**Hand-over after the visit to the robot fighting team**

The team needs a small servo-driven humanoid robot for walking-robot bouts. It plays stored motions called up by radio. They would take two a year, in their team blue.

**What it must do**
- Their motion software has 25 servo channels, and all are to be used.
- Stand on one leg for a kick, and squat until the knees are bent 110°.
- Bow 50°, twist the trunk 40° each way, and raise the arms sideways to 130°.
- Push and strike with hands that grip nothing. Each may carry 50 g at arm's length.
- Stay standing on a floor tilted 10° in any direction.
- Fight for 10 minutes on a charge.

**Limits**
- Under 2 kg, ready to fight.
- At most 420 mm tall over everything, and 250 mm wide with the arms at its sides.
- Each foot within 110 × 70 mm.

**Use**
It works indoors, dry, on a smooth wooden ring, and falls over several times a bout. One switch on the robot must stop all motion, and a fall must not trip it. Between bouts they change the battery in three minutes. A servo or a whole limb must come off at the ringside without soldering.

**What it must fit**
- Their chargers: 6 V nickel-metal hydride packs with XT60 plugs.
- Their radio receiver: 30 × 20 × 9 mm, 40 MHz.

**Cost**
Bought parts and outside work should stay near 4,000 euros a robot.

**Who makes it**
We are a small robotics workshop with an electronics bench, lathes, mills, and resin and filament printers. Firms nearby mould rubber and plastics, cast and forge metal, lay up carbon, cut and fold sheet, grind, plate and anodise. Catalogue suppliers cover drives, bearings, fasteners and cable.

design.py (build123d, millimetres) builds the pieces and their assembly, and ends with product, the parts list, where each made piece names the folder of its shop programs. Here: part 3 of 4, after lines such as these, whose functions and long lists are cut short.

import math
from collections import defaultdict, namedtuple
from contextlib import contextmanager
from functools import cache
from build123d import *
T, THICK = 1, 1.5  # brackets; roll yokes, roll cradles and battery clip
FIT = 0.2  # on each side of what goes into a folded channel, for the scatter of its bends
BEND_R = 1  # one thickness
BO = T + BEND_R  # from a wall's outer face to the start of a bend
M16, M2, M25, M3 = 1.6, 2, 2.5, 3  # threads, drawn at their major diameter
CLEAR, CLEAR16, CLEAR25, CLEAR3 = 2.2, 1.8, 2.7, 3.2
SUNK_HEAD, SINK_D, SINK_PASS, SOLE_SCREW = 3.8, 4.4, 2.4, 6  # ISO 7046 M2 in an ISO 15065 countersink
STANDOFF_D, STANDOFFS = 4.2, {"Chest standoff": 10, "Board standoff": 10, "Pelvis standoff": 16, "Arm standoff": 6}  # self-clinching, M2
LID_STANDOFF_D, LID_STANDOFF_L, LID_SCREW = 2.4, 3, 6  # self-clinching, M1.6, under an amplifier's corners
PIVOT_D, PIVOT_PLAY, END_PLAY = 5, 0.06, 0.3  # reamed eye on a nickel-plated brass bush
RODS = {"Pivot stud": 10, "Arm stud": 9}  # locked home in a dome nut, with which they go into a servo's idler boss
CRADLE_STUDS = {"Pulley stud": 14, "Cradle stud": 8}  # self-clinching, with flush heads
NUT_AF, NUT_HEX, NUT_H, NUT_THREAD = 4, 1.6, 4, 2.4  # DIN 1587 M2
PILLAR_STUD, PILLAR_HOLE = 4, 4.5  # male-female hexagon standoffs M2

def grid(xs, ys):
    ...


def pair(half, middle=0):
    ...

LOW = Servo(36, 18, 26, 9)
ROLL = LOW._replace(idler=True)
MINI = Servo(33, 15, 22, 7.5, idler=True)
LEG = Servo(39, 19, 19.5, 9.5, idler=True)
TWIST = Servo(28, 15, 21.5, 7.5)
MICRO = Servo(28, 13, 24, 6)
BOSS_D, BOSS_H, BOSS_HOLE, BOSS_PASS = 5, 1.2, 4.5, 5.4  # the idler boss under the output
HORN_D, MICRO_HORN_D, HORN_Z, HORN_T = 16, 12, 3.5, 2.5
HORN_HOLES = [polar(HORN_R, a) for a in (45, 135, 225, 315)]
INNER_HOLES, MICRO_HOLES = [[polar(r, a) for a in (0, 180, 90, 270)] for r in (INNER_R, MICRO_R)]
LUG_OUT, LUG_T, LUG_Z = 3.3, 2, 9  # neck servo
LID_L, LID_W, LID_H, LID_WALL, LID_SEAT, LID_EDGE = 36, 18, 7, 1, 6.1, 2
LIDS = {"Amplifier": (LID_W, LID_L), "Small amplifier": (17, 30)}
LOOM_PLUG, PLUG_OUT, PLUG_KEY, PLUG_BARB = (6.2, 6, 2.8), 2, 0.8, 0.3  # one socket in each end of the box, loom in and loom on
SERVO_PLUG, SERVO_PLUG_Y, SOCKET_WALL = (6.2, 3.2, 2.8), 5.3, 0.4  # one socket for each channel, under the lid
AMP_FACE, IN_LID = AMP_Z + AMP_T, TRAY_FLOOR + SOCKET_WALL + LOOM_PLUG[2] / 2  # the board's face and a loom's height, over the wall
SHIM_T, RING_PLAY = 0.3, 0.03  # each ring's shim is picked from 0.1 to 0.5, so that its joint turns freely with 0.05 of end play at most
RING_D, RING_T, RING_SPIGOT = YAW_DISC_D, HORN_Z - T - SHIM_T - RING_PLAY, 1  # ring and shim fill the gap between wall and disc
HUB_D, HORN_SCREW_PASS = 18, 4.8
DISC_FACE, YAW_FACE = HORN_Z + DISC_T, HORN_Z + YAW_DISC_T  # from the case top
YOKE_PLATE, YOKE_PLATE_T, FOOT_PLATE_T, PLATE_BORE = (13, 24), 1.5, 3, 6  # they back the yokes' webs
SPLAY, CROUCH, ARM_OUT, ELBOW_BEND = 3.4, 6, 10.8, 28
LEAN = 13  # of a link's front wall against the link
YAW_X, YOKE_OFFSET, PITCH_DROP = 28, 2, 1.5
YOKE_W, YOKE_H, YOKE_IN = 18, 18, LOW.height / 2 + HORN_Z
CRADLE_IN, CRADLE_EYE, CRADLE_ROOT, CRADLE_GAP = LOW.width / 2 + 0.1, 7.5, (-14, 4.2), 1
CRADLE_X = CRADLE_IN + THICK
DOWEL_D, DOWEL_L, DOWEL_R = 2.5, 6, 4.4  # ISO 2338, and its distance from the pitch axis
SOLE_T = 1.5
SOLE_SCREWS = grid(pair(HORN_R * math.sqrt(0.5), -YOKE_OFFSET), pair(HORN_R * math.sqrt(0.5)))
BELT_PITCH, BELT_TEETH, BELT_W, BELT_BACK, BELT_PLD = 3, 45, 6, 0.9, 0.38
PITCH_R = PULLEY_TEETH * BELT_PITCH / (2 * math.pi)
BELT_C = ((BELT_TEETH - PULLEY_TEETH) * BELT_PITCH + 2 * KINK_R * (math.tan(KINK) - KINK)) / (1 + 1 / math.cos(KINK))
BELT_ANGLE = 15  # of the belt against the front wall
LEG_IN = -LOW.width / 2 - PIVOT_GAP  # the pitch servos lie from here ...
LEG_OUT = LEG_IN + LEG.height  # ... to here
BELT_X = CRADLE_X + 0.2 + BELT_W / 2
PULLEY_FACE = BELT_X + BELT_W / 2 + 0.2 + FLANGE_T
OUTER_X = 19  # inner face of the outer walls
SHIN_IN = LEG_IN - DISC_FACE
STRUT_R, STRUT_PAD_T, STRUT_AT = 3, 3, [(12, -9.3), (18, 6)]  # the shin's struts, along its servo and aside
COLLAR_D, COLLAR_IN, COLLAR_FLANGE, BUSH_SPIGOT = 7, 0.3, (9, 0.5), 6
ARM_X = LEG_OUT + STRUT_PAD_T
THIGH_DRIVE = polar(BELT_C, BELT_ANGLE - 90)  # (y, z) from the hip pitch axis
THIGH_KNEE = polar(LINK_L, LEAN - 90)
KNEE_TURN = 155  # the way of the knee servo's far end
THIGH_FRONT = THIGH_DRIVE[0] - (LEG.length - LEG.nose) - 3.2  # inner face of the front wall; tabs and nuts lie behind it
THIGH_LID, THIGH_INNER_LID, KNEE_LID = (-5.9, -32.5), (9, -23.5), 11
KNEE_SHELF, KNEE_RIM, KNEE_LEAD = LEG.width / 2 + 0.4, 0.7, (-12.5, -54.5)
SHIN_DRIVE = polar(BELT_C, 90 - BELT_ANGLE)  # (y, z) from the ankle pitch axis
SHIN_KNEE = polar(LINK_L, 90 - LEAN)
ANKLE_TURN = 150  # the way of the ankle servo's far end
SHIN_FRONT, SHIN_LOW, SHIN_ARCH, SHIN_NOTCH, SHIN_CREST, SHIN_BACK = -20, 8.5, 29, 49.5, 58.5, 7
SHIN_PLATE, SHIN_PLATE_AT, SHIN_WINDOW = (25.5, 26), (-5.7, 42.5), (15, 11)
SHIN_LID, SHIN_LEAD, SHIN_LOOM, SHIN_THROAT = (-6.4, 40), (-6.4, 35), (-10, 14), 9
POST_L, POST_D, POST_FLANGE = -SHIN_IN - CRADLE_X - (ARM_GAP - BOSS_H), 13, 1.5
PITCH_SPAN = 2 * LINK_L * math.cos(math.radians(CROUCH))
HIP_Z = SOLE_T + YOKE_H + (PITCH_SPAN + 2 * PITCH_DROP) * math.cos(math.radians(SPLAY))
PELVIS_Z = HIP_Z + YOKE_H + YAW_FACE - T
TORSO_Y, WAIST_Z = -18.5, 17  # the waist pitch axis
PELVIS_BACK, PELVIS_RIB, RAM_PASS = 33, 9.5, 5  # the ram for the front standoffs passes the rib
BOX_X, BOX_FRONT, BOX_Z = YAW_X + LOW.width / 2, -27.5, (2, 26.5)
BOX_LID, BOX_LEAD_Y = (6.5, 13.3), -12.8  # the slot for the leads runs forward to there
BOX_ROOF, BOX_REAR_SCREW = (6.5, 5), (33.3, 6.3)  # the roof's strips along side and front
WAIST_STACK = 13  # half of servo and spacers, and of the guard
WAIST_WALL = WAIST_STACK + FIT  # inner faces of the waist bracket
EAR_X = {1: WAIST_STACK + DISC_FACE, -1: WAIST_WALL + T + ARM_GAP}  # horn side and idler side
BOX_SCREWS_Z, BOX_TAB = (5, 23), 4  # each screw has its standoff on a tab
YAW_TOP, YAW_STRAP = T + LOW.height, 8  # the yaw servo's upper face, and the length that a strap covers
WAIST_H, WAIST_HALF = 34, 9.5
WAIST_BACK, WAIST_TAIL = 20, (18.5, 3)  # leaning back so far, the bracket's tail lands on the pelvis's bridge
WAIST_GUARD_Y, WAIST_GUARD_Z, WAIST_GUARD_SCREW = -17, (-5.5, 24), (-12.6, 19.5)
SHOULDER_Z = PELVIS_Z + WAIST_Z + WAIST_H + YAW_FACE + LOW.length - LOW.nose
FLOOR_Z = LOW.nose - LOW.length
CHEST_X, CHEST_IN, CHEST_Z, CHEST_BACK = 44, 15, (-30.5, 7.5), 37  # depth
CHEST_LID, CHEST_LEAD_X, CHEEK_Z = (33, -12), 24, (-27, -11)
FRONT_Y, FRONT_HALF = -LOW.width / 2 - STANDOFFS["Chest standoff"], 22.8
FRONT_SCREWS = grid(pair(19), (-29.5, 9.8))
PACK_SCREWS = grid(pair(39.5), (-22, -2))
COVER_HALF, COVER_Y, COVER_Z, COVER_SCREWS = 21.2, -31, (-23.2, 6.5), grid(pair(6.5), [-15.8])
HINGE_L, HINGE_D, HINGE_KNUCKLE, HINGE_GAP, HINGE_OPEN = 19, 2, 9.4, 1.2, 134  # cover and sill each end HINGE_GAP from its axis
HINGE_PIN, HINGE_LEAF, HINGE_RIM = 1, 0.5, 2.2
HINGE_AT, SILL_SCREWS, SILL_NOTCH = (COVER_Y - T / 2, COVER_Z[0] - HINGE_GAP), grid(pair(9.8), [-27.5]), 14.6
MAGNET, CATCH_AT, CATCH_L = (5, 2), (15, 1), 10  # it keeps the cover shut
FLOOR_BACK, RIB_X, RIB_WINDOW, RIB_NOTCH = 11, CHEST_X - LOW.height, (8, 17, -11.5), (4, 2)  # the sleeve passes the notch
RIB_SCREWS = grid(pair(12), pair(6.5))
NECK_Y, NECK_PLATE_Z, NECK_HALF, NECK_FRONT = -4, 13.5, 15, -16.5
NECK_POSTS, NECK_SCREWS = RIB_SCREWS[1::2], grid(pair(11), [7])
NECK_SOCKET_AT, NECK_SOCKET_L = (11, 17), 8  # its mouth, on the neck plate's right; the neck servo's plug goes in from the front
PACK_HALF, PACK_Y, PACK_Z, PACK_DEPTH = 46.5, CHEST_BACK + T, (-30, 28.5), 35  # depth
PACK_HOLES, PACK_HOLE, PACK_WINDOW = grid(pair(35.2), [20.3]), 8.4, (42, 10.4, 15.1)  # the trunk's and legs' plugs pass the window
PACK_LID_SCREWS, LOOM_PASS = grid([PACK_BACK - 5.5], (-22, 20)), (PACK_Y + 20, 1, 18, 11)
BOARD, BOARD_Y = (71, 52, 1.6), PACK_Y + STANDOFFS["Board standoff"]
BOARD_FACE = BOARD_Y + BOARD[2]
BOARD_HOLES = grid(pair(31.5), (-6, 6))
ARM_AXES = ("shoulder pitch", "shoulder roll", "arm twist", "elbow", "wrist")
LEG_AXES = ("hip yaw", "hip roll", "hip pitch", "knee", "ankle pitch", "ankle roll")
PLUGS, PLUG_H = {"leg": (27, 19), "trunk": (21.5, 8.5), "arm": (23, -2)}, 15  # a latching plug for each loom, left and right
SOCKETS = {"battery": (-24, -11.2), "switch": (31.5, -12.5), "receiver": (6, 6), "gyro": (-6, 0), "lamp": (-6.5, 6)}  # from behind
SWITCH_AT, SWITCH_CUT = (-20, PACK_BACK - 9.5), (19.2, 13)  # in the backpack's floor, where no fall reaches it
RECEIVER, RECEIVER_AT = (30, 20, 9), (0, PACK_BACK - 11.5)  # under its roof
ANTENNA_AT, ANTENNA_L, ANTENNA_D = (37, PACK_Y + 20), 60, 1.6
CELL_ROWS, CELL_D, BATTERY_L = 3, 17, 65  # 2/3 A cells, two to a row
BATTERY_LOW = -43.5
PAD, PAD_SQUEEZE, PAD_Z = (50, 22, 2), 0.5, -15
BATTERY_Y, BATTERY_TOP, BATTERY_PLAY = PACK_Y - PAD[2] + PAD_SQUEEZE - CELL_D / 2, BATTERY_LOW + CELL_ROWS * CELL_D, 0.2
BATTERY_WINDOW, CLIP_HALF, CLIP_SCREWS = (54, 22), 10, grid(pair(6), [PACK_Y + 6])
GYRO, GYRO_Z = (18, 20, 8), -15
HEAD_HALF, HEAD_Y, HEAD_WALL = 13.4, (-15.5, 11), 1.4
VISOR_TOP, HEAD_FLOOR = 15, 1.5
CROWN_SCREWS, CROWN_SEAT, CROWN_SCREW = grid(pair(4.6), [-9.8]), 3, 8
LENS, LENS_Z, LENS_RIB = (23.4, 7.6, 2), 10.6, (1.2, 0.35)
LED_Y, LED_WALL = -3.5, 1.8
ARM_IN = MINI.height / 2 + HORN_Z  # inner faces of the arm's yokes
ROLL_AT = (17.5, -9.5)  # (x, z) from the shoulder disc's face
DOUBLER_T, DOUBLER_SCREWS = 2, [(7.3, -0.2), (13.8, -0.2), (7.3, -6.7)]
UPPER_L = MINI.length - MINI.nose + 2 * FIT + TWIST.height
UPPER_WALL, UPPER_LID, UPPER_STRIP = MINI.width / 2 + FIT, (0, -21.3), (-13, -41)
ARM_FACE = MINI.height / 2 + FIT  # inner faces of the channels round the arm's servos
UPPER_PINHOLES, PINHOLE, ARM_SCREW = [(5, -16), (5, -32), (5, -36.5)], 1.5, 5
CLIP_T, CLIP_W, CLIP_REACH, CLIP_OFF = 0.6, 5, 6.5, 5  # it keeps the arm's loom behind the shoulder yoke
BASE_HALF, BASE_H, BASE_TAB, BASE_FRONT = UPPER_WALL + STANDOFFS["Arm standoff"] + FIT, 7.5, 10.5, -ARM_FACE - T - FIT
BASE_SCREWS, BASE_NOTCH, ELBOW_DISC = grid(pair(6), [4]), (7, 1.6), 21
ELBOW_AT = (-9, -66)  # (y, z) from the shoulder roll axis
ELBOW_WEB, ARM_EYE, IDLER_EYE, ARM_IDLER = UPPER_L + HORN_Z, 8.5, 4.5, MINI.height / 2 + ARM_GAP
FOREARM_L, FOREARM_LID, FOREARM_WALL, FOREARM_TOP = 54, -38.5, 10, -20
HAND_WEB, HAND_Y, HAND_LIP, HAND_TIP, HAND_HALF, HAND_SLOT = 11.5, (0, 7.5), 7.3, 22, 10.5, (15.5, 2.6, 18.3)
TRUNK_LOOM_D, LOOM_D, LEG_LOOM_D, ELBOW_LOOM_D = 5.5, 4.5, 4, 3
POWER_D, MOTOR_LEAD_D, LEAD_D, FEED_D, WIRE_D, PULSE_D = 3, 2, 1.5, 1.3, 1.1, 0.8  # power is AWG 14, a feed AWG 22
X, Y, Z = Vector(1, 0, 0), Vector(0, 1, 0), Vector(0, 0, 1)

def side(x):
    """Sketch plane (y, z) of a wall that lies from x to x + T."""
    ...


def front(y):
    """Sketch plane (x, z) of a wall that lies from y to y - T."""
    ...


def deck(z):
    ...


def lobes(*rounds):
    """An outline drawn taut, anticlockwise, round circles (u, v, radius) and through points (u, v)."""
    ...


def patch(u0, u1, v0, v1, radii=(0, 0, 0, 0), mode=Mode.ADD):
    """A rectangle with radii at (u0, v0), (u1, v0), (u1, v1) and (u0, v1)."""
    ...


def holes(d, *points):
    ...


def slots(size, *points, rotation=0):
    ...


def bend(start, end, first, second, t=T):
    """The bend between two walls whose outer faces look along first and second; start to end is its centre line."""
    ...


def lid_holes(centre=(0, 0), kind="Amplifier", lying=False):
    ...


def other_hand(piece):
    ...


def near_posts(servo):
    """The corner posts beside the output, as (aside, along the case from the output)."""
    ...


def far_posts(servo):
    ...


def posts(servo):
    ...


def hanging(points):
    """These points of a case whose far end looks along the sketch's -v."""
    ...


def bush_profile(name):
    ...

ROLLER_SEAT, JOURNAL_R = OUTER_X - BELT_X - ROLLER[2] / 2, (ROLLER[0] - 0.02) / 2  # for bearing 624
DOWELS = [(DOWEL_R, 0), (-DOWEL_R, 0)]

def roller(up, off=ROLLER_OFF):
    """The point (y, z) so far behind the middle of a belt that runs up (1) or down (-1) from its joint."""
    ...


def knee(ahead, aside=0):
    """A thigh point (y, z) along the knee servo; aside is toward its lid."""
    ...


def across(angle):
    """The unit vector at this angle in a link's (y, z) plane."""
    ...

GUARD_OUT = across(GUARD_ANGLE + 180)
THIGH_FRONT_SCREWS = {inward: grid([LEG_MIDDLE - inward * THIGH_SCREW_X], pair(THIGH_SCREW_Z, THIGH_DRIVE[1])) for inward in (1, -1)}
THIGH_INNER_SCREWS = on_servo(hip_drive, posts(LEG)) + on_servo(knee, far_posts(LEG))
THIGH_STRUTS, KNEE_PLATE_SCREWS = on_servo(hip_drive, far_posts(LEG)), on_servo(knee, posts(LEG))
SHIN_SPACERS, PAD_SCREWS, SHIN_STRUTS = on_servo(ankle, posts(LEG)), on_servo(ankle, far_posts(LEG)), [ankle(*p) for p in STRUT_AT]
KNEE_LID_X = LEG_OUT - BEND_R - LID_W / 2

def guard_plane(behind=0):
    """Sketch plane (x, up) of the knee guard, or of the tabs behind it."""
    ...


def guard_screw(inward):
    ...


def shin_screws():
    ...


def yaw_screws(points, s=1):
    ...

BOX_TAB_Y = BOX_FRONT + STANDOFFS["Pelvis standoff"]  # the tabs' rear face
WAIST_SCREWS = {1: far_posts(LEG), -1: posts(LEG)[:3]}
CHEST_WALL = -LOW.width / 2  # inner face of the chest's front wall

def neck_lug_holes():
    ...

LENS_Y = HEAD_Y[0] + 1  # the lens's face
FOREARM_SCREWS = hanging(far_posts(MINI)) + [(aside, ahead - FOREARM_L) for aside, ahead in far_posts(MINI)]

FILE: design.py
@cache
def make_hand_left():
    (near, far), inner, outer, fold = HAND_Y, BEND_R - ARM_IDLER, ARM_IN - BEND_R, BEND_R - HAND_WEB
    left, right = pair(HAND_HALF, (inner + outer) / 2)
    with BuildPart() as hand:
        with BuildSketch(deck(-HAND_WEB - T)):
            patch(inner, outer, near, far)
        extrude(amount=T)
        with BuildSketch(side(ARM_IN)):
            lobes((near, fold), (far, fold), (0, 0, ARM_EYE))
            holes(HORN_SCREW_PASS, (0, 0))
            holes(CLEAR, *HORN_HOLES)
        with BuildSketch(side(-ARM_IDLER - T)):
            lobes((near, fold), (far, fold), (0, 0, IDLER_EYE))
            holes(PIVOT_D, (0, 0))
        with BuildSketch(front(far + BO)):
            patch(left, right, fold, -HAND_LIP, (0, 0, 1, 1))
        with BuildSketch(front(near - BEND_R)):
            patch(left, right, -HAND_TIP, -HAND_WEB - BO, (1.5, 1.5, 0, 0))
            slots(HAND_SLOT, ((left + right) / 2, -HAND_SLOT[2]))
        extrude(amount=T)
        for x, out in ((inner, -X), (outer, X)):
            bend((x, near, fold), (x, far, fold), -Z, out)
        bend((left, far, fold), (right, far, fold), -Z, Y)
        bend((left, near, -HAND_WEB - BO), (right, near, -HAND_WEB - BO), Z, -Y)
    return hand.part


def make_hand_right():
    return other_hand(make_hand_left())


# ================================================================ where each copy goes, and in which order
places, bodies = defaultdict(list), defaultdict(list)
joints, drives, couples, joins, stops, cables = [], [], [], [], [], []
boards = {}  # the amplifiers' boards, by side and name
order = []
benches = [order]  # the steps of the robot, and of the groups that are being built aside
SIDES = {1: "left", -1: "right"}
Rating = namedtuple("Rating", "stall speed amps")  # N m, deg/s and stall current at the rated voltage
RATINGS = {"Low servo": Rating(0.58, 400, 1.3), "Roll servo": Rating(1.09, 210, 1.3), "Leg servo": Rating(1.09, 330, 2), "Mini servo": Rating(0.46, 330, 0.85),
           "Shoulder servo": Rating(0.58, 260, 0.85), "Twist servo": Rating(0.37, 285, 0.6), "Neck servo": Rating(0.37, 285, 0.6)}
SERVOS = {"hip yaw": "Low servo", "hip roll": "Roll servo", "hip pitch": "Leg servo", "knee": "Leg servo", "ankle pitch": "Leg servo",
          "ankle roll": "Roll servo", "shoulder pitch": "Low servo", "shoulder roll": "Shoulder servo", "arm twist": "Twist servo", "elbow": "Mini servo",
          "wrist": "Mini servo", "waist yaw": "Low servo", "waist pitch": "Leg servo", "neck": "Neck servo"}
LOOMS = {**{f"{n} leg": LEG_AXES[1:] for n in SIDES.values()}, **{f"{n} arm": ARM_AXES[1:] for n in SIDES.values()},
         "left trunk": ("shoulder pitch", "waist yaw", "hip yaw", "waist pitch"), "right trunk": ("shoulder pitch", "neck", "hip yaw")}


def at(origin, z=Z, y=None):
    """The place whose own z, and y, lie along these ways."""
    z = Vector(z)
    y = Vector(y) if y else (Y if abs(z.Y) < 0.9 else Z)
    return Plane(origin, x_dir=y.cross(z), z_dir=z).location


def on(plane, points):
    return [plane.from_local_coords(p) for p in points]


Amplifier = namedtuple("Amplifier", "name plane kind", defaults=["Amplifier"])  # on its wall, with the loom's socket toward its own +y

CHEST_AMP = Amplifier("chest", Plane(at((CHEST_LID[0], CHEST_WALL - T, CHEST_LID[1]), -Y, Z)))
PELVIS_AMP = Amplifier("pelvis", Plane(at((BOX_X + T, *BOX_LID), X, Y)))
HIP_PITCH_AMP = Amplifier("hip pitch", Plane(at((OUTER_X + T, *THIGH_LID), X, Z)))
HIP_ROLL_AMP = Amplifier("hip roll", Plane(at((LEG_IN - T, *THIGH_INNER_LID), -X, Z)))
KNEE_AMP = Amplifier("knee", Plane(at((KNEE_LID_X, *knee(KNEE_LID, KNEE_SHELF + T)), across(KNEE_TURN + 90), across(KNEE_TURN))))
SHIN_AMP = Amplifier("shin", Plane(at((OUTER_X + T, *SHIN_LID), X, -Z)))
UPPER_AMP = Amplifier("upper", Plane(at((UPPER_WALL + T, *UPPER_LID), X, -Z)))
FOREARM_AMP = Amplifier("forearm", Plane(at((0, -MINI.width / 2 - T, FOREARM_LID), -Y, Z)), "Small amplifier")


def lid_corners(box, high):
    return on(box.plane, [(x, y, high) for x, y in lid_holes(kind=box.kind)])


def half_turn(end):
    return Rot(0, 0, 90 - 90 * end)


def screw_name(d, length):
    return f"Screw M{d:g}x{length:g}"


class Link:
    """A body with its frame. Everything is laid out for the left; s = -1 mirrors it to the right."""

    def __init__(self, body, frame=Location(), s=1):
        self.body, self.frame, self.s = body, frame, s

    def next(self, name, shift=Location()):
        return Link(name, self.frame * shift, self.s)

    def point(self, p):
        v = (self.frame * Pos(Vector(p))).position
        return Vector(self.s * v.X, v.Y, v.Z)

    def way(self, d):
        return (self.point(d) - self.point((0, 0, 0))).normalized()

    def handed(self, name, flip=1):
        return f"{name} {SIDES[self.s * flip]}"

    def place(self, piece, where=Location(), even="x"):
        """One copy; even names the axis of the piece across which it is symmetric, or mirrored to its other hand."""
        plane = Plane(where)
        x, z = (self.way(v) * (self.s if axis == even else 1) for axis, v in (("x", plane.x_dir), ("z", plane.z_dir)))
        places[piece].append(Plane(self.point(plane.origin), x_dir=x, z_dir=z).location)
        bodies[self.body].append(f"{piece}-{len(places[piece])}")
        return bodies[self.body][-1]

    def step(self, copies, way=None, travel=40, path=None):
        how = {"path": [self.way(p) * Vector(p).length for p in path]} if path else {"from": self.way(way), "travel": travel} if way else {}
        benches[-1].append({"put": list(copies), **how})

    def put(self, piece, where=Location(), way=None, travel=40, even="x", path=None):
        name = self.place(piece, where, even)
        self.step([name], way, travel, path)
        return name

    def screws(self, length, points, way, d=M2):
        """Screws whose heads bear at the points and look along way."""
        self.step([self.place(screw_name(d, length), at(p, way)) for p in points], way, length + 2)

    def clinch(self, sheet, points, way, piece="Clinch nut", travel=3):
        """Nuts pressed into a sheet; they stand out along way."""
        nuts = [self.place(piece, at(p, way)) for p in points]
        self.step(nuts, way, travel)
        joins.extend([nut, sheet, "press"] for nut in nuts)  # clinched: the sheet flows into a groove that isn't drawn

    def standoffs(self, piece, sheet, points, way):
        """Standoffs or studs that stand out along way. They are pressed in from the sheet's far face, where the points and their heads lie."""
        pins = [self.place(piece, at(p, way)) for p in points]
        self.step(pins, -way, {**STANDOFFS, **CRADLE_STUDS, "Lid standoff": LID_STANDOFF_L, "Catch standoff": CATCH_L}[piece] + 1)
        joins.extend([pin, sheet, "press"] for pin in pins)

    def lid_standoffs(self, sheet, box):
        self.standoffs("Lid standoff", sheet, lid_corners(box, -T), box.plane.z_dir)
        return sheet

    def pillars(self, piece, points, way):
        self.step([self.place(piece, at(p, way)) for p in points], way, PILLAR_STUD + 2)

    def lid(self, box, channels=(1,)):
        """An amplifier on its four standoffs. The servos' plugs come up through wall and board, and the lid keeps them in their sockets."""
        where, out = box.plane.location, box.plane.z_dir
        tray, board = [self.place(f"{box.kind} {part}", where) for part in ("tray", "board")]
        self.step([tray, board], out, 12)
        for end in channels:
            joins.append([self.put("Servo plug", where * half_turn(end) * Pos(0, SERVO_PLUG_Y, AMP_FACE), out, 5), board, "press"])
        self.put(f"{box.kind} lid", where, out, 12)
        self.screws(LID_SCREW, lid_corners(box, LID_SEAT), out, M16)
        boards[self.s, box.name] = board

    def plug(self, box, end=1, over=0):
        """Pushes a loom's plug into an end of the closed box, from so far over it. Gives the loom's last point, with its way into the plug."""
        mouth, out = box.plane.location * half_turn(end) * Pos(0, LIDS[box.kind][1] / 2, IN_LID), box.plane.y_dir * end
        path = [out * (LOOM_PLUG[1] - PLUG_OUT + 0.3), box.plane.z_dir * over] if over else None
        joins.append([self.put("Loom plug", mouth, out, LOOM_PLUG[1], path=path), boards[self.s, box.name], "snap"])
        return (*(mouth.position + out * PLUG_OUT), -out)


@contextmanager
def aside(name):
    """Steps that build a group on the bench; "@name" puts it in."""
    steps = []
    benches[-1].append({"group": name, "steps": steps})
    benches.append(steps)
    yield "@" + name
    benches.pop()


def hinge(name, parent, child, axis, span=None, posed=0, **more):
    """A joint through the child's origin; span counts from the straight stance. Mirrored joints move alike."""
    joints.append({"name": name, "type": "hinge", "on": parent.body, "moves": child.body, "at": child.point((0, 0, 0)), "axis": parent.way(axis) * parent.s,
                   **({"range": [round(a - posed, 1) for a in span]} if span else {}), **more})


def servo(joint, case, where, output, turn=Location()):
    """Places a joint's servo by its top face, in the frame of its case's link; the horn belongs to the link output."""
    kind = SERVOS[joint.removeprefix(f"{SIDES[case.s]} ")]
    parts = [case.place(f"{kind} case", where), Link(output.body, case.frame, case.s).place(f"{kind} output", where * turn)]
    stall, speed, _ = RATINGS[kind]
    drives.append({"joint": joint, "by": parts[:2], "rated": round(stall / 3, 2), "peak": stall, "speed": speed, "brake": False})
    if kind == "Leg servo":
        parts += [case.place(f"Leg servo {part}", where) for part in ("motor", "motor cap")]
    return parts


def horn_screw(link, face, out):
    link.screws(4, [face], out, M25)


def horn_screws(link, length, centre, out, y=None):
    link.screws(length, on(Plane(at(centre, out, y)), HORN_HOLES), out)


def web_screws(link, length, centre, out, lengthwise):
    """Yoke plate and screws inside a yoke's web."""
    link.put("Yoke plate", at(centre, out, lengthwise), out, 8)
    horn_screws(link, length, Vector(centre) + out * YOKE_PLATE_T, out)


def hub(link, face, out, arm=T):
    """Hub plate and screws over an arm that lies on the horn's face."""
    link.put("Hub plate", at(Vector(face) + out * arm, out), out, 10)
    horn_screws(link, 5, Vector(face) + out * (arm + T), out)
    horn_screw(link, face, out)


def bush(link, name, seat, out):
    """A bush through an eye, on its seat. Gives the middle of its flange's face."""
    link.put(name, at(seat, out), out, 12)
    return Vector(seat) + out * bush_profile(name)[-1][1]


def pivot(link, seat, out, name="Pivot bush", stud=None):
    """A bush that a dome nut clamps. Where no cradle's stud is there, a rod is first run home in the nut on thread lock, and the two go in as one bolt."""
    top = bush(link, name, seat, out)
    if stud:
        with aside(f"{link.body} bolt {len(places['Dome nut'])}") as bolt:
            link.put("Dome nut", at(top, out))
            link.put(stud, at(top + out * NUT_THREAD, out), -out, NUT_THREAD + 2)
        link.step([bolt], out, RODS[stud])
    else:
        link.put("Dome nut", at(top, out), out, 6)


def thrust_ring(link, top, out, ring, shim):
    """Shim and ring on the wall that a horn stands through; top is the case top."""
    link.put(shim, at(Vector(top) + out * T, out), out, 10)
    link.put(ring, at(Vector(top) + out * (T + SHIM_T - RING_SPIGOT), out), out, 10)


def disc_joint(case, output, top, out, ring="Thrust ring", disc="Yaw disc"):
    """Thrust ring and disc over a horn that stands through its wall; top is the case top, in the frame of case."""
    output = Link(output.body, case.frame, case.s)
    thrust_ring(case, top, out, ring, "Thrust shim")
    horn_screw(output, Vector(top) + out * HORN_Z, out)
    output.put(disc, at(Vector(top) + out * HORN_Z, out), out, 10)


def roll_block(block, roll, outer, end):
    """A roll servo between the halves of its cradle; end is the way of its far end."""
    back = LOW.height / 2
    block.step(servo(roll, block, at(end * -PITCH_DROP - Y * back, -Y, -end), outer, Rot(0, 0, -SPLAY)))
    for s, stud in ((1, "Pulley stud"), (-1, "Cradle stud")):
        with aside(f"{roll} {stud.lower()}") as group:
            cradle = block.put(block.handed("Roll cradle", -s * round(end.Z)), at((0, 0, 0), -end, Y))
            block.standoffs(stud, cradle, [s * X * CRADLE_IN], s * X)
            if s > 0:
                block.clinch(cradle, on(side(CRADLE_IN), DOWELS), X, "Pulley dowel", DOWEL_L)
        block.step([group], s * X, 15)
    block.screws(6, [X * x + Y * (back + THICK) + end * (ahead - PITCH_DROP) for x, ahead in posts(LOW)], Y)


def belt_drive(link, joint, drive, far, end):
    """The servo of a belted axis, at drive (y, z) of its link. Gives the servo's parts and its pulley's link and place."""
    lag = math.degrees(math.remainder(BELT_C, BELT_PITCH) / PITCH_R) * math.copysign(1, drive[1])  # the straight run is no whole number of teeth
    turn = at((0, *drive), X, end) * Rot(0, 0, lag)
    wheel = link.next(f"{joint} pulley", Pos(0, *drive))
    hinge(f"{joint} servo", link, wheel, X)
    where = at((LEG_OUT, *drive), X, -far)
    return servo(joint, link, where, wheel, where.inverse() * Pos(LEG_OUT, 0, 0) * turn), Link(wheel.body, link.frame * turn, link.s)


def fit_belt(link, block, wheel, joint, up):
    """With the outer wall off, the belt is laid in and both pulleys are pushed into its loop, teeth first. Gives belt and joint pulley."""
    belt = link.put("Belt", at(X * BELT_X, -up * X, across(up * (90 - BELT_ANGLE))), X, 20, even="z")
    driven = block.put("Joint pulley", at(X * CRADLE_X, X, up * Z), X, 20)
    driver = wheel.put("Servo pulley", Pos(0, 0, LEG_OUT + HORN_Z), Z, 20)
    wheel.screws(10, [(x, y, PULLEY_FACE) for x, y in INNER_HOLES], Z)
    couples.append({"follows": f"{joint} servo", "drive": joint, "between": [driver, driven], "belt": belt})
    return belt, driven


def lined(link, frame, drive, box):
    """A frame with its amplifier's standoffs, and a collar in each eye of its outer wall."""
    frame = link.lid_standoffs(link.put(link.handed(frame)), box)
    link.clinch(frame, on(side(OUTER_X - COLLAR_IN), [(0, 0), drive]), X, "Pivot collar")
    return frame


def close_belt(link, block, wheel, joint, up, belt, driven):
    """The outer bearings of both pulleys, and the tensioner."""
    pivot(block, X * (PULLEY_FACE - BUSH_SPIGOT), X, "Pulley bush")
    wheel.screws(14, [bush(wheel, "Pulley bush", Z * (PULLEY_FACE - BUSH_SPIGOT), Z)], Z, M25)
    ring, seat = link.next(f"{joint} roller", Pos(0, *roller(up))), at(X * (OUTER_X - ROLLER_SEAT), -X)
    hinge(f"{joint} roller", link, ring, X)
    fixed = Link(link.body, ring.frame, link.s)
    with aside(f"{joint} tensioner") as group:
        post = fixed.put("Roller post", at(X * OUTER_X, -X))
        rings = [fixed.place("Roller inner ring", seat), ring.place("Roller outer ring", seat)]
        fixed.step(rings, -X, 7)
        joins.append([rings[0], post, "glue"])  # retaining compound
    link.step([group], across(-up * BELT_ANGLE), 20)
    couples.append({"follows": f"{joint} roller", "drive": joint, "between": [rings[1], driven], "belt": belt, "crossed": True})  # on the belt's back
    fixed.screws(6, [X * (OUTER_X + T)], X)


def tab_nuts(thigh, plate, inward):
    thigh.clinch(plate, on(guard_plane(T), [guard_screw(inward)]), -GUARD_OUT)
    thigh.clinch(plate, on(front(THIGH_FRONT + T), THIGH_FRONT_SCREWS[inward]), Y)


def build_thigh(n, hip, block, thigh, shin):
    tab_nuts(thigh, thigh.lid_standoffs(thigh.put(thigh.handed("Thigh plate")), HIP_ROLL_AMP), 1)
    parts, wheel = belt_drive(thigh, f"{n} hip pitch", THIGH_DRIVE, -Y, across(CROUCH + LEAN - 90))
    thigh.step(parts, X)
    knee_top = at((LEG_IN, *THIGH_KNEE), -X, -across(KNEE_TURN))
    thigh.step(servo(f"{n} knee", thigh, knee_top, shin, knee_top.inverse() * at((LEG_IN, *THIGH_KNEE), -X, across(2 * (CROUCH + LEAN)))), X)
    thigh.screws(5, on(side(LEG_IN - T), THIGH_INNER_SCREWS), -X)
    with aside(f"{n} knee plate") as group:
        tab_nuts(thigh, thigh.lid_standoffs(thigh.put(thigh.handed("Knee plate")), KNEE_AMP), -1)
    thigh.step([group], X)
    thigh.screws(5, on(side(LEG_OUT + T), KNEE_PLATE_SCREWS), X)
    thigh.pillars("Belt strut", on(side(LEG_OUT + T), THIGH_STRUTS), X)
    with aside(f"{n} hip block") as group:
        roll_block(block, f"{n} hip roll", hip, -Z)
    block.step([group], X)
    pivot(block, -X * CRADLE_X, -X)
    stage = fit_belt(thigh, block, wheel, f"{n} hip pitch", -1)
    with aside(f"{n} thigh frame") as group:
        lined(thigh, "Thigh frame", THIGH_DRIVE, HIP_PITCH_AMP)
    thigh.step([group], X)
    thigh.screws(4, on(front(THIGH_FRONT - T), THIGH_FRONT_SCREWS[1] + THIGH_FRONT_SCREWS[-1]), -Y)
    thigh.screws(4, on(guard_plane(-T), [guard_screw(1), guard_screw(-1)]), GUARD_OUT)
    thigh.screws(5, on(side(OUTER_X + T), THIGH_STRUTS), X)
    close_belt(thigh, block, wheel, f"{n} hip pitch", -1, *stage)
    for box in (HIP_PITCH_AMP, HIP_ROLL_AMP, KNEE_AMP):
        thigh.lid(box)
    horn_screw(shin, (LEG_IN - HORN_Z, *SHIN_KNEE), -X)
    shin.put("Knee disc", at((LEG_IN - HORN_Z, *SHIN_KNEE), -X), -X, 10)


def build_shin(n, shin, block, foot):
    """It is stacked on its inner wall, each piece screwed down before the next; the frame comes last."""
    shin.clinch(shin.put(shin.handed("Shin wall")), on(front(SHIN_FRONT + T), shin_screws()[:2]), Y)
    with aside(f"{n} ankle servo") as group:
        parts, wheel = belt_drive(shin, f"{n} ankle pitch", SHIN_DRIVE, across(ANKLE_TURN), across(90 - CROUCH - LEAN))
        shin.step(parts)
        shin.pillars("Shin spacer", on(side(LEG_IN), SHIN_SPACERS), -X)
    shin.step([group], X)
    shin.screws(5, on(side(SHIN_IN - T), SHIN_SPACERS), -X)
    shin.put("Strut pad", Pos(LEG_OUT + STRUT_PAD_T / 2, 0, 0), X, 15)
    shin.put("Knee arm", Pos(ARM_X + T / 2, 0, 0), X, 15)
    shin.screws(8, on(side(ARM_X + T), PAD_SCREWS), X)
    shin.pillars("Shin strut", on(side(ARM_X + T), SHIN_STRUTS), X)
    with aside(f"{n} ankle block") as group:
        roll_block(block, f"{n} ankle roll", foot, Z)
        block.put("Ankle post", at(-X * CRADLE_X, -X, Z), -X, 10)
    block.step([group], X)
    block.screws(6, [bush(block, "Arm bush", -X * (CRADLE_X + POST_L), -X)], -X)
    stage = fit_belt(shin, block, wheel, f"{n} ankle pitch", 1)
    with aside(f"{n} shin frame") as group:
        shin.clinch(lined(shin, "Shin frame", SHIN_DRIVE, SHIN_AMP), on(front(SHIN_FRONT), shin_screws()[2:]), Y)
    shin.step([group], X, 50)
    shin.put("Shin plate", at((SHIN_PLATE_AT[0], SHIN_FRONT - T, SHIN_PLATE_AT[1]), -Y), -Y, 10)
    shin.screws(5, on(front(SHIN_FRONT - 2 * T), shin_screws()[:2]), -Y)
    shin.screws(4, on(front(SHIN_FRONT - 2 * T), shin_screws()[2:]), -Y)
    shin.screws(5, on(side(OUTER_X + T), SHIN_STRUTS), X)
    close_belt(shin, block, wheel, f"{n} ankle pitch", 1, *stage)
    shin.lid(SHIN_AMP, (1, -1))


def build_leg(pelvis):
    n = SIDES[pelvis.s]
    hip = Link(f"{n} hip", Pos(YAW_X, 0, HIP_Z), pelvis.s)
    roller = hip.next(f"{n} hip block", Pos(YOKE_OFFSET, 0, 0) * Rot(0, -SPLAY, 0))
    block = roller.next(roller.body, Pos(0, 0, -PITCH_DROP))
    thigh = block.next(f"{n} thigh", Rot(-CROUCH - LEAN, 0, 0))
    foot_block = block.next(f"{n} ankle block", Pos(0, 0, -PITCH_SPAN))
    shin = foot_block.next(f"{n} shin", Rot(CROUCH + LEAN, 0, 0))
    foot = foot_block.next(f"{n} foot", Pos(0, 0, -PITCH_DROP) * Rot(0, SPLAY, 0))
    hinge(f"{n} hip yaw", pelvis, hip, Z, (-30, 30))
    hinge(f"{n} hip roll", hip, roller, -Y, (-15, 45), SPLAY)  # inward of -11 only while the other leg gives way
    hinge(f"{n} hip pitch", block, thigh, -X, (-30, 100), CROUCH)  # the drive's range; the program stops at 85, 3 short of the pelvis
    hinge(f"{n} knee", thigh, shin.next(shin.body, Pos(0, *SHIN_KNEE)), X, (0, 130), 2 * CROUCH)
    hinge(f"{n} ankle pitch", shin, foot_block, -X, (-60, 60), CROUCH)
    hinge(f"{n} ankle roll", foot_block, foot, Y, (-30, 30), SPLAY)
    with aside(f"{n} leg") as leg:
        build_thigh(n, hip, block, thigh, shin)
        with aside(f"{n} shin") as lower:
            build_shin(n, shin, foot_block, foot)
        foot_block.step([lower], -Z, 50)
        horn_screws(shin, 9, (SHIN_IN - T, *SHIN_KNEE), -X)
        pivot(thigh, (LEG_OUT + BOSS_H, *THIGH_KNEE), X, stud="Pivot stud")
    block.step([leg], -Z, 50)
    with aside(f"{n} foot") as group:
        foot.put(foot.handed("Sole"), Pos(0, 0, -YOKE_H - SOLE_T))
        foot.put("Roll yoke", Rot(180, 0, 0), Z, 20, even="y")
        foot.put("Foot plate", Pos(-YOKE_OFFSET, 0, THICK - YOKE_H), Z, 30)
        foot.step([foot.place("Sole screw", at(p, -Z)) for p in on(deck(-YOKE_H - SOLE_T), SOLE_SCREWS)], -Z, SOLE_SCREW + 2)
    foot.step([group], -Z, 40)
    for yoke, inside in ((hip.next(hip.body, Pos(YOKE_OFFSET, 0, 0)), roller), (foot, foot_block.next(foot_block.body, Pos(0, 0, -PITCH_DROP)))):
        hub(yoke, -Y * YOKE_IN, -Y, THICK)
        inside.screws(8, [bush(inside, "Roll bush", Y * (ROLL.height / 2 + BOSS_H), Y)], Y)
    wire_leg(pelvis, thigh, shin, block, foot_block)


def build_pelvis(halves):
    plate = halves[0].put("Pelvis plate")
    halves[0].standoffs("Pelvis standoff", plate, on(front(BOX_TAB_Y), grid(pair(YAW_X), BOX_SCREWS_Z[:1])), -Y)
    for half in halves:
        n = SIDES[half.s]
        hip = half.next(f"{n} hip")
        half.step(servo(f"{n} hip yaw", half, at((YAW_X, 0, T), -Z, -Y), hip), Z)
        half.screws(5, on(deck(0), yaw_screws(far_posts(LOW))), -Z)
        with aside(f"{n} yaw strap") as group:
            half.standoffs("Pelvis standoff", half.put("Yaw strap", Pos(YAW_X, 0, 0)), [(YAW_X, BOX_TAB_Y, BOX_SCREWS_Z[1])], -Y)
        half.step([group], Z, 15)
        half.screws(5, on(deck(YAW_TOP + T), yaw_screws(near_posts(LOW))), Z)
        disc_joint(half, hip, (YAW_X, 0, T), -Z)
        hip.put("Roll yoke", Pos(YAW_X + YOKE_OFFSET, 0, HIP_Z - PELVIS_Z), -Z, 10, even="y")
        web_screws(hip, 10, (YAW_X, 0, T - YAW_FACE - THICK), -Z, Y)


def close_pelvis(halves):
    for half in halves:
        half.screws(4, on(front(PELVIS_BACK), [BOX_REAR_SCREW]), Y)
        half.screws(5, on(front(BOX_FRONT - T), grid([YAW_X], BOX_SCREWS_Z)), -Y)
        half.lid(PELVIS_AMP, (-1, 1) if half.s > 0 else (1,))


def build_chest_side(half):
    n = SIDES[half.s]
    shoulder = half.next(f"{n} shoulder")
    wall = half.lid_standoffs(half.put(half.handed("Chest side")), CHEST_AMP)
    half.clinch(wall, on(front(CHEST_BACK - T), PACK_SCREWS[2:]), -Y)
    half.standoffs("Chest standoff", wall, on(front(CHEST_WALL), FRONT_SCREWS[2:]), -Y)
    half.step(servo(f"{n} shoulder pitch", half, at((CHEST_X, 0, 0), X, Z), shoulder), -X)
    half.put("Chest cheek", way=X, travel=10, even="y")
    half.screws(6, on(side(CHEST_X + T + THICK), hanging(far_posts(LOW))), X)
    half.put("Chest rib", way=-X, travel=15, even="y")
    half.screws(5, on(side(RIB_X - T), hanging(posts(LOW))), -X)
    half.lid(CHEST_AMP, (-1, 1) if half.s > 0 else (-1,))
    disc_joint(half, shoulder, (CHEST_X, 0, 0), X, "Shoulder ring", "Joint disc")
    shoulder.put(half.handed("Shoulder yoke"), Pos(CHEST_X + DISC_FACE, 0, 0), X, 10)
    web_screws(shoulder, 10, (CHEST_X + DISC_FACE + T, 0, 0), X, Y)


def build_waist(pelvis, waist):
    """The bracket under the chest, its servo and guard, and the two pelvis boxes that it turns between."""
    with aside("waist bracket") as group:
        bracket = waist.put("Waist bracket")
        waist.clinch(bracket, [-X * WAIST_WALL], X)
        joins.append([waist.put("Waist edging", way=-Y, travel=10), bracket, "glue"])
    stops.append({"joint": "waist pitch", "at": -WAIST_BACK, "between": [bracket, "Pelvis plate-1"]})
    waist.step([group], -Z, 10)
    web_screws(waist, 10, (0, 0, WAIST_H - T), -Z, X)
    with aside("waist servo") as group:
        waist.step(servo("waist pitch", waist, at(X * WAIST_STACK, X, -Z), pelvis[0]))
        waist.pillars("Waist spacer", on(side(WAIST_STACK - LEG.height), WAIST_SCREWS[-1]), -X)
    waist.step([group], Y)
    for s in SIDES:
        waist.screws(5, on(side(s * (WAIST_WALL + T)), WAIST_SCREWS[s]), s * X)
    with aside("waist guard") as group:
        cover = waist.put("Waist guard")
        for s in SIDES:
            waist.clinch(cover, [(s * (WAIST_STACK - T), *WAIST_GUARD_SCREW)], -s * X)
    waist.step([group], -Y, 15)
    for s in SIDES:
        waist.screws(4, [(s * (WAIST_WALL + T), *WAIST_GUARD_SCREW)], s * X)
    turning = Link(pelvis[0].body, waist.frame)
    horn_screw(turning, X * (WAIST_STACK + HORN_Z), X)
    turning.put("Joint disc", at(X * (WAIST_STACK + HORN_Z), X), X, 10)
    for half in pelvis:
        with aside(f"{SIDES[half.s]} pelvis box") as group:
            box = half.lid_standoffs(half.put(half.handed("Pelvis box")), PELVIS_AMP)
            half.clinch(box, on(front(PELVIS_BACK - 2 * T), [BOX_REAR_SCREW]), -Y)
        half.step([group], X, 20)
    horn_screws(pelvis[0], 9, (EAR_X[1] + T, TORSO_Y, WAIST_Z), X)
    waist.screws(8, [bush(waist, "Pivot bush", -X * (WAIST_WALL + T), -X)], -X)


def build_hatch(chest, catch):
    """The cover swings down on its hinge, over the sill; a magnet on a steel standoff keeps it shut."""
    hatch, axis = chest.next("hatch"), Pos(0, *HINGE_AT)
    chest.pillars("Sill spacer", on(front(FRONT_Y - T), FRONT_SCREWS[::2]), -Y)
    with aside("hatch") as group:
        chest.step([chest.place("Sill leaf", axis), hatch.place("Cover leaf", axis)])
        for link, plate, where, d, length, points in ((chest, "Chest sill", at((0, COVER_Y, 0), -Y), M16, 3, SILL_SCREWS),
                                                      (hatch, "Chest cover", Location(), M2, 4, COVER_SCREWS)):
            sheet = link.put(plate, where, -Y, 15)
            link.screws(length, on(front(COVER_Y - T), points), -Y, d)
            link.step([link.place(f"Nut M{d:g}", at(p, Y)) for p in on(front(COVER_Y + HINGE_LEAF), points)], Y, 4)
        magnet = hatch.put("Catch magnet", at((CATCH_AT[0], COVER_Y, CATCH_AT[1]), Y), Y, 15)
        joins.append([magnet, sheet, "glue"])
    chest.step([group], -Y, 15)
    chest.screws(4, on(front(COVER_Y - T), FRONT_SCREWS[::2]), -Y)
    hinge("hatch", chest, hatch.next(hatch.body, axis), X, (0, HINGE_OPEN), holds_by=[magnet, catch])


def build_torso(pelvis, waist, halves):
    chest = halves[0]
    hinge("waist pitch", pelvis[0], waist, X, (-WAIST_BACK, 60))
    hinge("waist yaw", waist, chest, Z, (-45, 45))
    with aside("torso") as torso:
        floor = chest.put("Chest floor")
        chest.clinch(floor, on(deck(FLOOR_Z), RIB_SCREWS[::2]), Z)
        middle = servo("waist yaw", chest, at((0, 0, FLOOR_Z), -Z, Y), waist)
        chest.step(middle, Z)
        for half in halves:
            with aside(f"{SIDES[half.s]} chest") as group:
                build_chest_side(half)
            half.step([group], X, 40)
            half.screws(4, on(deck(FLOOR_Z - 2 * T), RIB_SCREWS[2:3]), -Z)
        chest.step([chest.place("Neck post", Pos(x, y, FLOOR_Z)) for x, y in NECK_POSTS], Z, 10)
        chest.screws(6, on(deck(FLOOR_Z - 2 * T), NECK_POSTS), -Z)
        with aside("chest front") as group:
            chest.standoffs("Catch standoff", chest.put("Chest front", at((0, FRONT_Y, 0), -Y)), on(front(FRONT_Y), [CATCH_AT]), -Y)
        chest.step([group], -Y, 15)
        chest.screws(4, on(front(FRONT_Y - T), FRONT_SCREWS[1::2]), -Y)
        chest.screws(5, on(deck(FLOOR_Z - T), hanging(far_posts(LOW))), -Z)
        build_hatch(chest, "Catch standoff-1")
        disc_joint(chest, waist, (0, 0, FLOOR_Z), -Z)
        build_waist(pelvis, waist)
        gyro = chest.put("Gyro", at((0, LOW.nose, GYRO_Z), Y), Y, 20)
        joins.append([gyro, middle[0], "glue"])  # on its own foam tape
    chest.step([torso], path=[-Y * 2, Z * 60])


def build_backpack(chest):
    """To change the pack, the waist is bowed and the clip unscrewed: the pack slides out below."""
    chest.put("Battery tray", way=Y)
    chest.put("Battery", Pos(0, BATTERY_Y, (BATTERY_LOW + BATTERY_TOP) / 2), Y, 30)
    with aside("backpack") as group:
        shell = chest.put("Backpack")
        chest.standoffs("Board standoff", shell, on(front(PACK_Y), BOARD_HOLES), Y)
        chest.clinch(shell, on(deck(PACK_Z[0] + T), CLIP_SCREWS), Z)
        joins.append([chest.put("Battery pad", at((0, PACK_Y, PAD_Z), -Y), -Y, 10), shell, "glue"])  # it presses the pack into the tray
        chest.put("Battery clip", way=-Z, travel=10)
        chest.screws(5, on(deck(PACK_Z[0] - THICK), CLIP_SCREWS), -Z)
        for s in SIDES:
            joins.append([chest.put("Loom edging", at((s * (PACK_HALF - T / 2), *LOOM_PASS[:2]), X, Z), s * X, 8), shell, "snap"])
            joins.append([chest.put("Window edging", at((0, PACK_Y + T / 2, PACK_WINDOW[2]), -s * Y, Z), -s * X, 8), shell, "snap"])
    chest.step([group], Y, 40)
    chest.screws(5, on(front(PACK_Y + T), PACK_SCREWS), Y)
    return shell


def close_backpack(chest, shell):
    chest.screws(4, on(front(PACK_Y + T), NECK_SCREWS), Y)
    chest.put("Controller board", at((0, BOARD_Y, 0), Y, Z), Y, 30)
    chest.screws(5, on(front(BOARD_FACE), BOARD_HOLES), Y)
    chest.put("Antenna", Pos(*ANTENNA_AT, PACK_Z[1]), Z, 10)
    chest.put("Antenna nut", at((*ANTENNA_AT, PACK_Z[1] - T), -Z), -Z, 8)
    switch = chest.put("Main switch", at((*SWITCH_AT, PACK_Z[0]), -Z), -Z, 20)
    receiver = chest.put("Receiver", at((*RECEIVER_AT, PACK_Z[1] - T), -Z), Y, 25)
    joins.extend([[switch, shell, "snap"], [receiver, shell, "glue"]])  # the receiver sits on foam tape
    with aside("backpack lid") as group:  # it carries no wires
        lid = chest.put("Backpack lid")
        for s in SIDES:
            chest.clinch(lid, on(side(s * (PACK_HALF - 2 * T - FIT)), PACK_LID_SCREWS), -s * X)
    chest.step([group], Y, 30)
    for s in SIDES:
        chest.screws(4, on(side(s * PACK_HALF), PACK_LID_SCREWS), s * X)


def build_head(chest):
    top = NECK_PLATE_Z + T + LUG_Z
    head = chest.next("head", Pos(0, NECK_Y, top + HORN_Z))
    hinge("neck", chest, head, Z, (-60, 60))
    with aside("neck plate") as group:
        plate = chest.put("Neck plate")
        chest.clinch(plate, on(deck(NECK_PLATE_Z), neck_lug_holes()), -Z)
        chest.clinch(plate, on(front(PACK_Y - T), NECK_SCREWS), -Y)
    chest.step([group], Z, 30)
    chest.screws(4, on(deck(NECK_PLATE_Z + T), NECK_POSTS), Z)
    chest.step(servo("neck", chest, at((0, NECK_Y, top), Z, -Y), head), Z, 30)
    chest.screws(5, on(deck(NECK_PLATE_Z + T + LUG_T), neck_lug_holes()), Z)
    horn_screw(head, (0, 0, 0), Z)
    shell = head.put("Head shell", way=Z, travel=10)
    head.screws(4, on(deck(HEAD_FLOOR), MICRO_HOLES[:2]), Z)
    led = head.put("Eye LED", at((0, LED_Y, LENS_Z), -Y), path=[Y * 8.7, Z * 12])
    joins.append([led, shell, "glue"])
    head.put("Lens", at((0, LENS_Y, LENS_Z), -Y), Z, 12)
    head.put("Head crown", Pos(0, 0, VISOR_TOP), Z, 10)
    head.step([head.place("Crown screw", at(p)) for p in on(deck(VISOR_TOP + CROWN_SEAT), CROWN_SCREWS)], Z, CROWN_SCREW + 2)
    return head

def build_arm(chest):
    n, face = SIDES[chest.s], MINI.height / 2
    shoulder = chest.next(f"{n} shoulder", Pos(CHEST_X + DISC_FACE, 0, 0))
    yoke = shoulder.next(shoulder.body, Pos(ROLL_AT[0], 0, ROLL_AT[1]))
    upper = yoke.next(f"{n} upper arm", Rot(0, -ARM_OUT, 0))
    lower = upper.next(f"{n} elbow yoke")
    twist, elbow = lower.next(lower.body, Pos(0, 0, -ELBOW_WEB)), lower.next(lower.body, Pos(0, *ELBOW_AT))
    fore = elbow.next(f"{n} forearm", Rot(-ELBOW_BEND, 0, 0))
    hand = fore.next(f"{n} hand", Pos(0, 0, -FOREARM_L))
    hinge(f"{n} shoulder pitch", chest, shoulder, -X, (-90, 90))
    hinge(f"{n} shoulder roll", shoulder, upper, -Y, (-5, 150), ARM_OUT)
    hinge(f"{n} arm twist", upper, twist, -Z, (-90, 90))
    hinge(f"{n} elbow", lower, fore, -X, (0, 120), ELBOW_BEND)
    hinge(f"{n} wrist", fore, hand, -X, (-80, 80))
    shoulder.put("Shoulder doubler", at((0, DOUBLER_T / 2 - ARM_IN, 0), -Y), X, 30, even="z")
    shoulder.screws(3, on(front(-ARM_IN - T), DOUBLER_SCREWS), -Y)
    with aside(f"{n} arm") as arm:
        upper.step(servo(f"{n} shoulder roll", upper, at(Y * face, Y, Z), shoulder, Rot(0, 0, ARM_OUT)))
        for s in SIDES:
            with aside(f"{n} upper arm, {SIDES[s]} half") as group:
                wall = upper.put(upper.handed("Upper arm half", s))
                upper.standoffs("Arm standoff", wall, [(s * UPPER_WALL, y, z - UPPER_L) for y, z in BASE_SCREWS], s * X)
                if s > 0:
                    upper.lid_standoffs(wall, UPPER_AMP)
            upper.step([group], s * X, 15)
        inner, outer = on(front(ARM_FACE + T), hanging(far_posts(MINI)))
        upper.step([upper.place("Arm screw", at(p, -Y)) for p in on(front(-ARM_FACE - T), hanging(far_posts(MINI)))], -Y, ARM_SCREW + 2)
        upper.put("Arm screw", at(inner, Y), Y, ARM_SCREW + 2)
        upper.pillars("Clip spacer", [outer], Y)
        upper.put("Loom clip", at(outer + Y * CLIP_OFF, Y, -Z), Y, 10, even="y")
        upper.screws(4, [outer + Y * (CLIP_OFF + 2 * CLIP_T)], Y)
        with aside(f"{n} arm base") as group:
            upper.put("Arm base", Pos(0, 0, -UPPER_L))
            upper.step(servo(f"{n} arm twist", upper, at(-Z * UPPER_L, -Z, -Y), lower), Z, 15)
            upper.screws(5, on(deck(-UPPER_L - T), far_posts(TWIST)), -Z)
        upper.step([group], -Z, 30)
        for s in SIDES:
            upper.screws(4, [(s * (BASE_HALF + T), y, z - UPPER_L) for y, z in BASE_SCREWS], s * X)
        upper.lid(UPPER_AMP, (1, -1))
        thrust_ring(upper, -Z * UPPER_L, -Z, "Arm ring", "Arm shim")
        horn_screw(twist, (0, 0, 0), -Z)
        lower.put(lower.handed("Elbow yoke"), way=-Z, travel=10)
        twist.screws(4, on(deck(-T), MICRO_HOLES), -Z)
        with aside(f"{n} forearm") as group:
            fore.lid_standoffs(fore.put("Forearm frame"), FOREARM_AMP)
            fore.step(servo(f"{n} elbow", fore, at(X * face, X, Z), lower, Rot(0, 0, ELBOW_BEND)), Y, 25)
            fore.step(servo(f"{n} wrist", fore, at((face, 0, -FOREARM_L), X, -Z), hand), Y, 25)
            for s in SIDES:
                fore.screws(5, on(side(s * (ARM_FACE + T)), FOREARM_SCREWS), s * X)
            fore.lid(FOREARM_AMP, (1, -1))
            hand.put(hand.handed("Hand"), way=-Z, travel=25)
            hub(hand, X * ARM_IN, X)
            pivot(fore, (-face - BOSS_H, 0, -FOREARM_L), -X, "Arm bush", "Arm stud")
        fore.step([group], -Z, 30)
        hub(elbow, X * ARM_IN, X)
        pivot(fore, -X * (face + BOSS_H), -X, "Arm bush", "Arm stud")
    upper.step([arm], -Z, 30)
    horn_screws(yoke, 4, Y * (ARM_IN + T), Y)
    horn_screw(yoke, Y * ARM_IN, Y)
    upper.screws(8, [bush(upper, "Shoulder bush", -Y * (face + BOSS_H), -Y)], -Y)
    wire_arm(chest, upper, lower, fore)
    return hand


def build_robot():
    pelvis = [Link("pelvis", Pos(0, 0, PELVIS_Z), s) for s in SIDES]
    waist = Link("waist", Pos(0, TORSO_Y, PELVIS_Z + WAIST_Z))
    chest = [Link("chest", Pos(0, TORSO_Y, SHOULDER_Z), s) for s in SIDES]
    build_pelvis(pelvis)
    build_torso(pelvis, waist, chest)
    close_pelvis(pelvis)
    for half in pelvis:
        build_leg(half)
    shell = build_backpack(chest[0])
    head = build_head(chest[0])
    close_backpack(chest[0], shell)
    wire_backpack(chest[0], head)
    for chest_half, pelvis_half in zip(chest, pelvis):
        wire_trunk(chest_half, Link(waist.body, waist.frame, chest_half.s), pelvis_half)
    return [build_arm(half) for half in chest]


# ================================================================ wiring
WRAP, SLEEVE, RED, BLACK, WHITE = "#2e4a84 plastic", "#1c1a1e rubber", "#781420 plastic", "black rubber", "#b8b4ac plastic"
KNOT = (2.5, -6, -4.6, (0.25, 1, 0))  # under the pelvis, where a leg's wires part into its looms


def lead(d, finish, *runs):
    """A cable along runs (link, point, ...). A point is (x, y, z) or (x, y, z, way); without a way it follows its neighbours."""
    stations = [(link, link.point(p[:3]), link.way(Vector(p[3])) if len(p) > 3 else None) for link, *points in runs for p in points]
    spots = [spot for _, spot, _ in stations]
    chords = [(b - a).normalized() for a, b in zip(spots, spots[1:])]
    cables.append({"d": d, "finish": finish, "through": [[link.body, spot, way or (before + after).normalized()]
                                                         for (link, spot, way), before, after in zip(stations, chords[:1] + chords, chords + chords[-1:])]})


def on_board(chest, spot, high, way):
    """A run's end over a spot of the controller, whichever side the run goes on to."""
    return (-chest.s * spot[0], BOARD_FACE + high, spot[1], way)


def from_socket(box, end=1, x=0):
    """A servo's lead from its plug down through the board's window, so far beside the middle."""
    place, (_, length, high) = box.plane.from_local_coords, SERVO_PLUG
    return [(*place((x, end * (SERVO_PLUG_Y - length / 2), AMP_FACE + high - 1)), -end * box.plane.y_dir), (*place((x, 0, AMP_FACE - 0.4)), -box.plane.z_dir)]


def through_wall(link, box, end=1, x=0, gap=0):
    """On through the wall, to the servo that lies behind it."""
    lead(MOTOR_LEAD_D, RED, (link, *from_socket(box, end, x), tuple(box.plane.from_local_coords((x, 0, -T - gap)))))


def reverse(point):
    return (*point[:3], -Vector(point[3]))


def wire_backpack(chest, head):
    # two leads each to the pack, the main switch and the eye
    for s, colour in ((1, RED), (-1, BLACK)):
        x, y = s * 3.6 - SOCKETS["battery"][0], BOARD_FACE + 4.2
        lead(POWER_D, colour, (chest, (x, BATTERY_Y + CELL_D / 2 - 0.8, BATTERY_LOW + 5, Y), (x, y - 9, BATTERY_LOW + 5, Y), (x, y, PACK_Z[0] - 1, Z),
                               (x, y, SOCKETS["battery"][1], Z)))
        u, v = SOCKETS["switch"]
        lead(WIRE_D, colour, (chest, on_board(chest, (u - s, v), 0, Y), (s - u, BOARD_FACE + 9, v + 1, Y), (-25 + 2 * s, SWITCH_AT[1], -6 + s),
                              (SWITCH_AT[0] + s * 3.5, SWITCH_AT[1], PACK_Z[0] + 17, -Z)))
        u, v = SOCKETS["lamp"]
        lead(WIRE_D, colour, (head, (s * 1.27, LED_Y + 4, LENS_Z, Y), (5 + s * 0.6, HEAD_Y[1] - 0.5, LENS_Z, (0.3, 1, 0)), (9 + s * 0.6, 17, 7)),
             (chest, (13 + s * 0.6, 10, 25), (14.5 + s * 0.6, 15, 19), (12 + s * 0.6, PACK_Y + 0.5, 18.5, Y), (12 + s * 0.6, 44, 23.5),
              (15 + s * 0.6, BOARD_Y + 0.8, 26.75, Y), (17 + s * 0.6, 54, 22), (13 + s * 0.6, 60, 11), on_board(chest, (u - s, v), 0, -Y)))
    # the receiver's plug and its aerial wire
    y, z = RECEIVER_AT[1], PACK_Z[1] - T - RECEIVER[2]
    lead(LEAD_D, BLACK, (chest, (-SOCKETS["receiver"][0], y + 4, z, -Z), (-SOCKETS["receiver"][0], y - 1, 8), on_board(chest, SOCKETS["receiver"], 0, -Y)))
    lead(WIRE_D, WHITE, (chest, (RECEIVER[0] / 2, y + 6, z + 6, X), (27, y + 5, z + 6.5), (ANTENNA_AT[0] - M3 / 2, ANTENNA_AT[1], PACK_Z[1] - 4.4, (1, -1, 0))))


def wire_trunk(chest, waist, pelvis):
    """Both sleeves go round the board's edge and leave by the window; their leads part in the chest."""
    split, over, (u, v), left = (12.4, -14, -18), CHEST_WALL - T - IN_LID, PLUGS["trunk"], chest.s > 0
    start = [(u, BOARD_FACE + PLUG_H + 3, v + 5, X), (32, 66, 14), (40.5, 55, 14.5, (0, -1, -0.1)), (39, 46, 13), (30, 43.5, 13, -X), (21, 43.3, 15),
             (17.5, PACK_Y - 0.5, 16.5, (0.15, -1, 0))]
    if left:
        fork = (29, 22, 19.5)
        start += [(22, 29, 17.5), fork, (24.5, 7, 15.3)]
        down = [(*fork, (1, -1, 0.2)), (38, 10, 19), (36, -6, 17)]
    else:
        fork = (24, 20, 17)
        start += [fork, (24.5, 7, 14.8)]
        down = [(*fork, (0.6, -1, -0.1)), (33, 6, 15), (34, -7, 15.5)]
    lead(TRUNK_LOOM_D, RED, (chest, *start, (17.1, 0, 11.1, (-0.8, -0.15, -0.6)), (12.8, -2.5, 2.5), (12.6, -8, -8), (*split, (0, -0.2, -1))))
    # shoulder pitch
    lead(2, RED, (chest, *down, chest.plug(CHEST_AMP)))
    through_wall(chest, CHEST_AMP, -1, 1.1)
    # the pelvis amplifier: supply, ground, and a pulse for each of its servos. They cross the front of the hip servo, where the pack never comes
    x, y, z, way = pelvis.plug(PELVIS_AMP)
    for k, colour in enumerate((RED, BLACK, WHITE, WHITE)[:4 if left else 3]):
        slot, pin, lane = 18.3 - 1.15 * k, z + 1.2 * (1.5 - k), x + 1.2 * (k - 1.5)  # their slack for the bow hangs between the waist and the hip servo
        lead(WIRE_D, colour, (chest, (*fork, (0, -1, -0.6)), (25 - 1.3 * k, 13.5, 6, -Z), (25 - 1.3 * k, 13.5, -30, -Z)),
             (pelvis, (20.5 - 1.3 * k, -3, 39), (slot, -3.2, 26, -Z), (slot, 1, 18, Y), (slot, 6.5 - 1.2 * k, 26, Z), (22, 6.5 - 1.2 * k, 29),
              (34, 6.5 - 1.2 * k, 28.4), (lane, 11, 25), (lane, y - 4, 23.6, Y), (lane, y + 5, 20), (x, y + 4, pin + 0.5), (x, y, pin, way)))
    through_wall(pelvis, PELVIS_AMP, 1, 1.1)
    # the leg's nine wires lie bare behind the waist guard, in two rows: two pairs of feeds and five pulses.
    for k, colour in enumerate((BLACK, RED, BLACK, RED, *[BLACK] * 5)):
        x, row = 0.7 + 1.4 * (k % 6), 1.5 * (k // 6)
        lead(FEED_D if k < 4 else PULSE_D, colour,
             (chest, (*split, -Z), (10.5 + 0.4 * x, -16 + row, -28, (0, -0.4, -1))),
             (waist, (5.5 + x, -27 + row, 31.5 - 0.4 * row, (-0.3, -0.2, -1)), (1.5 + x, -22.5 + 0.3 * row, 26.5 + row), (x, -15 + row, 23 + 0.2 * x, (0, 0.25, -1)),
              (x, -14.8 + row, 14, -Z), (x, -14 + row, 0, -Z), (1.1 * x, -16.5 + row, -12.5)),
             (pelvis, (0.9 * x, -29.5 + row, row - 5.5), (0.4 * x + 1, -16, row - 6.5), KNOT))
    if left:  # the second channels of the left chest and pelvis amplifiers, along their walls' slots: waist yaw and waist pitch
        z = CHEST_LID[1]
        lead(MOTOR_LEAD_D, BLACK, (chest, *from_socket(CHEST_AMP, 1, -1.1), (28.5, CHEST_WALL - T, z, -X), (23, CHEST_WALL - T, z, -X), (18, -14, z + 3),
                                   (13, -16.5, z + 6), (LOW.width / 2, -16.5, z + 7, -X)))
        z = BOX_LID[1] + 1.1  # under the waist's disc, and in a loop behind its servo for the full bow
        lead(MOTOR_LEAD_D, BLACK, (pelvis, *from_socket(PELVIS_AMP, -1, -1.1), (BOX_X + T, 3, z, -Y), (BOX_X + T, -8.5, z, -Y), (34, -11, z - 0.5, -X),
                                   (25.5, -10.5, 12), (21, -10.3, 9, (-1, 0, -0.3)), (10.5, -3, 8), (7.5, 0, 17)), (waist, (8, LEG.width / 2, 8, (0, -1, 0.5))))
    else:  # neck and gyro. The neck's branch leaves the sleeve at the window; the servo's own lead comes up round the neck plate's edge
        x, y, z = mouth = (*NECK_SOCKET_AT, NECK_PLATE_Z + T + SOCKET_WALL + LOOM_PLUG[2] / 2)
        socket = chest.put("Neck socket", at(mouth, Z, -Y), Z, 15)
        joins.append([socket, "Neck plate-1", "glue"])  # on foam tape
        joins.append([chest.put("Loom plug", at(mouth, Z, -Y), -Y, LOOM_PLUG[1]), socket, "snap"])
        lead(LEAD_D, BLACK, (chest, start[6], (x, y + NECK_SOCKET_L, z, -Y)))
        lead(LEAD_D, BLACK, (chest, (x, y - PLUG_OUT, z, -Y), (13.2, 10.8, 17), (17.5, 11, 13.5, -Z), (14.5, 12.8, 7.5), (MICRO.width / 2, 14, 6, -X)))
        lead(LEAD_D, BLACK, (chest, (*fork, (-0.3, -0.5, -1)), (17.5, 13.5, -1), (GYRO[0] / 2, 13, -9, -X)))
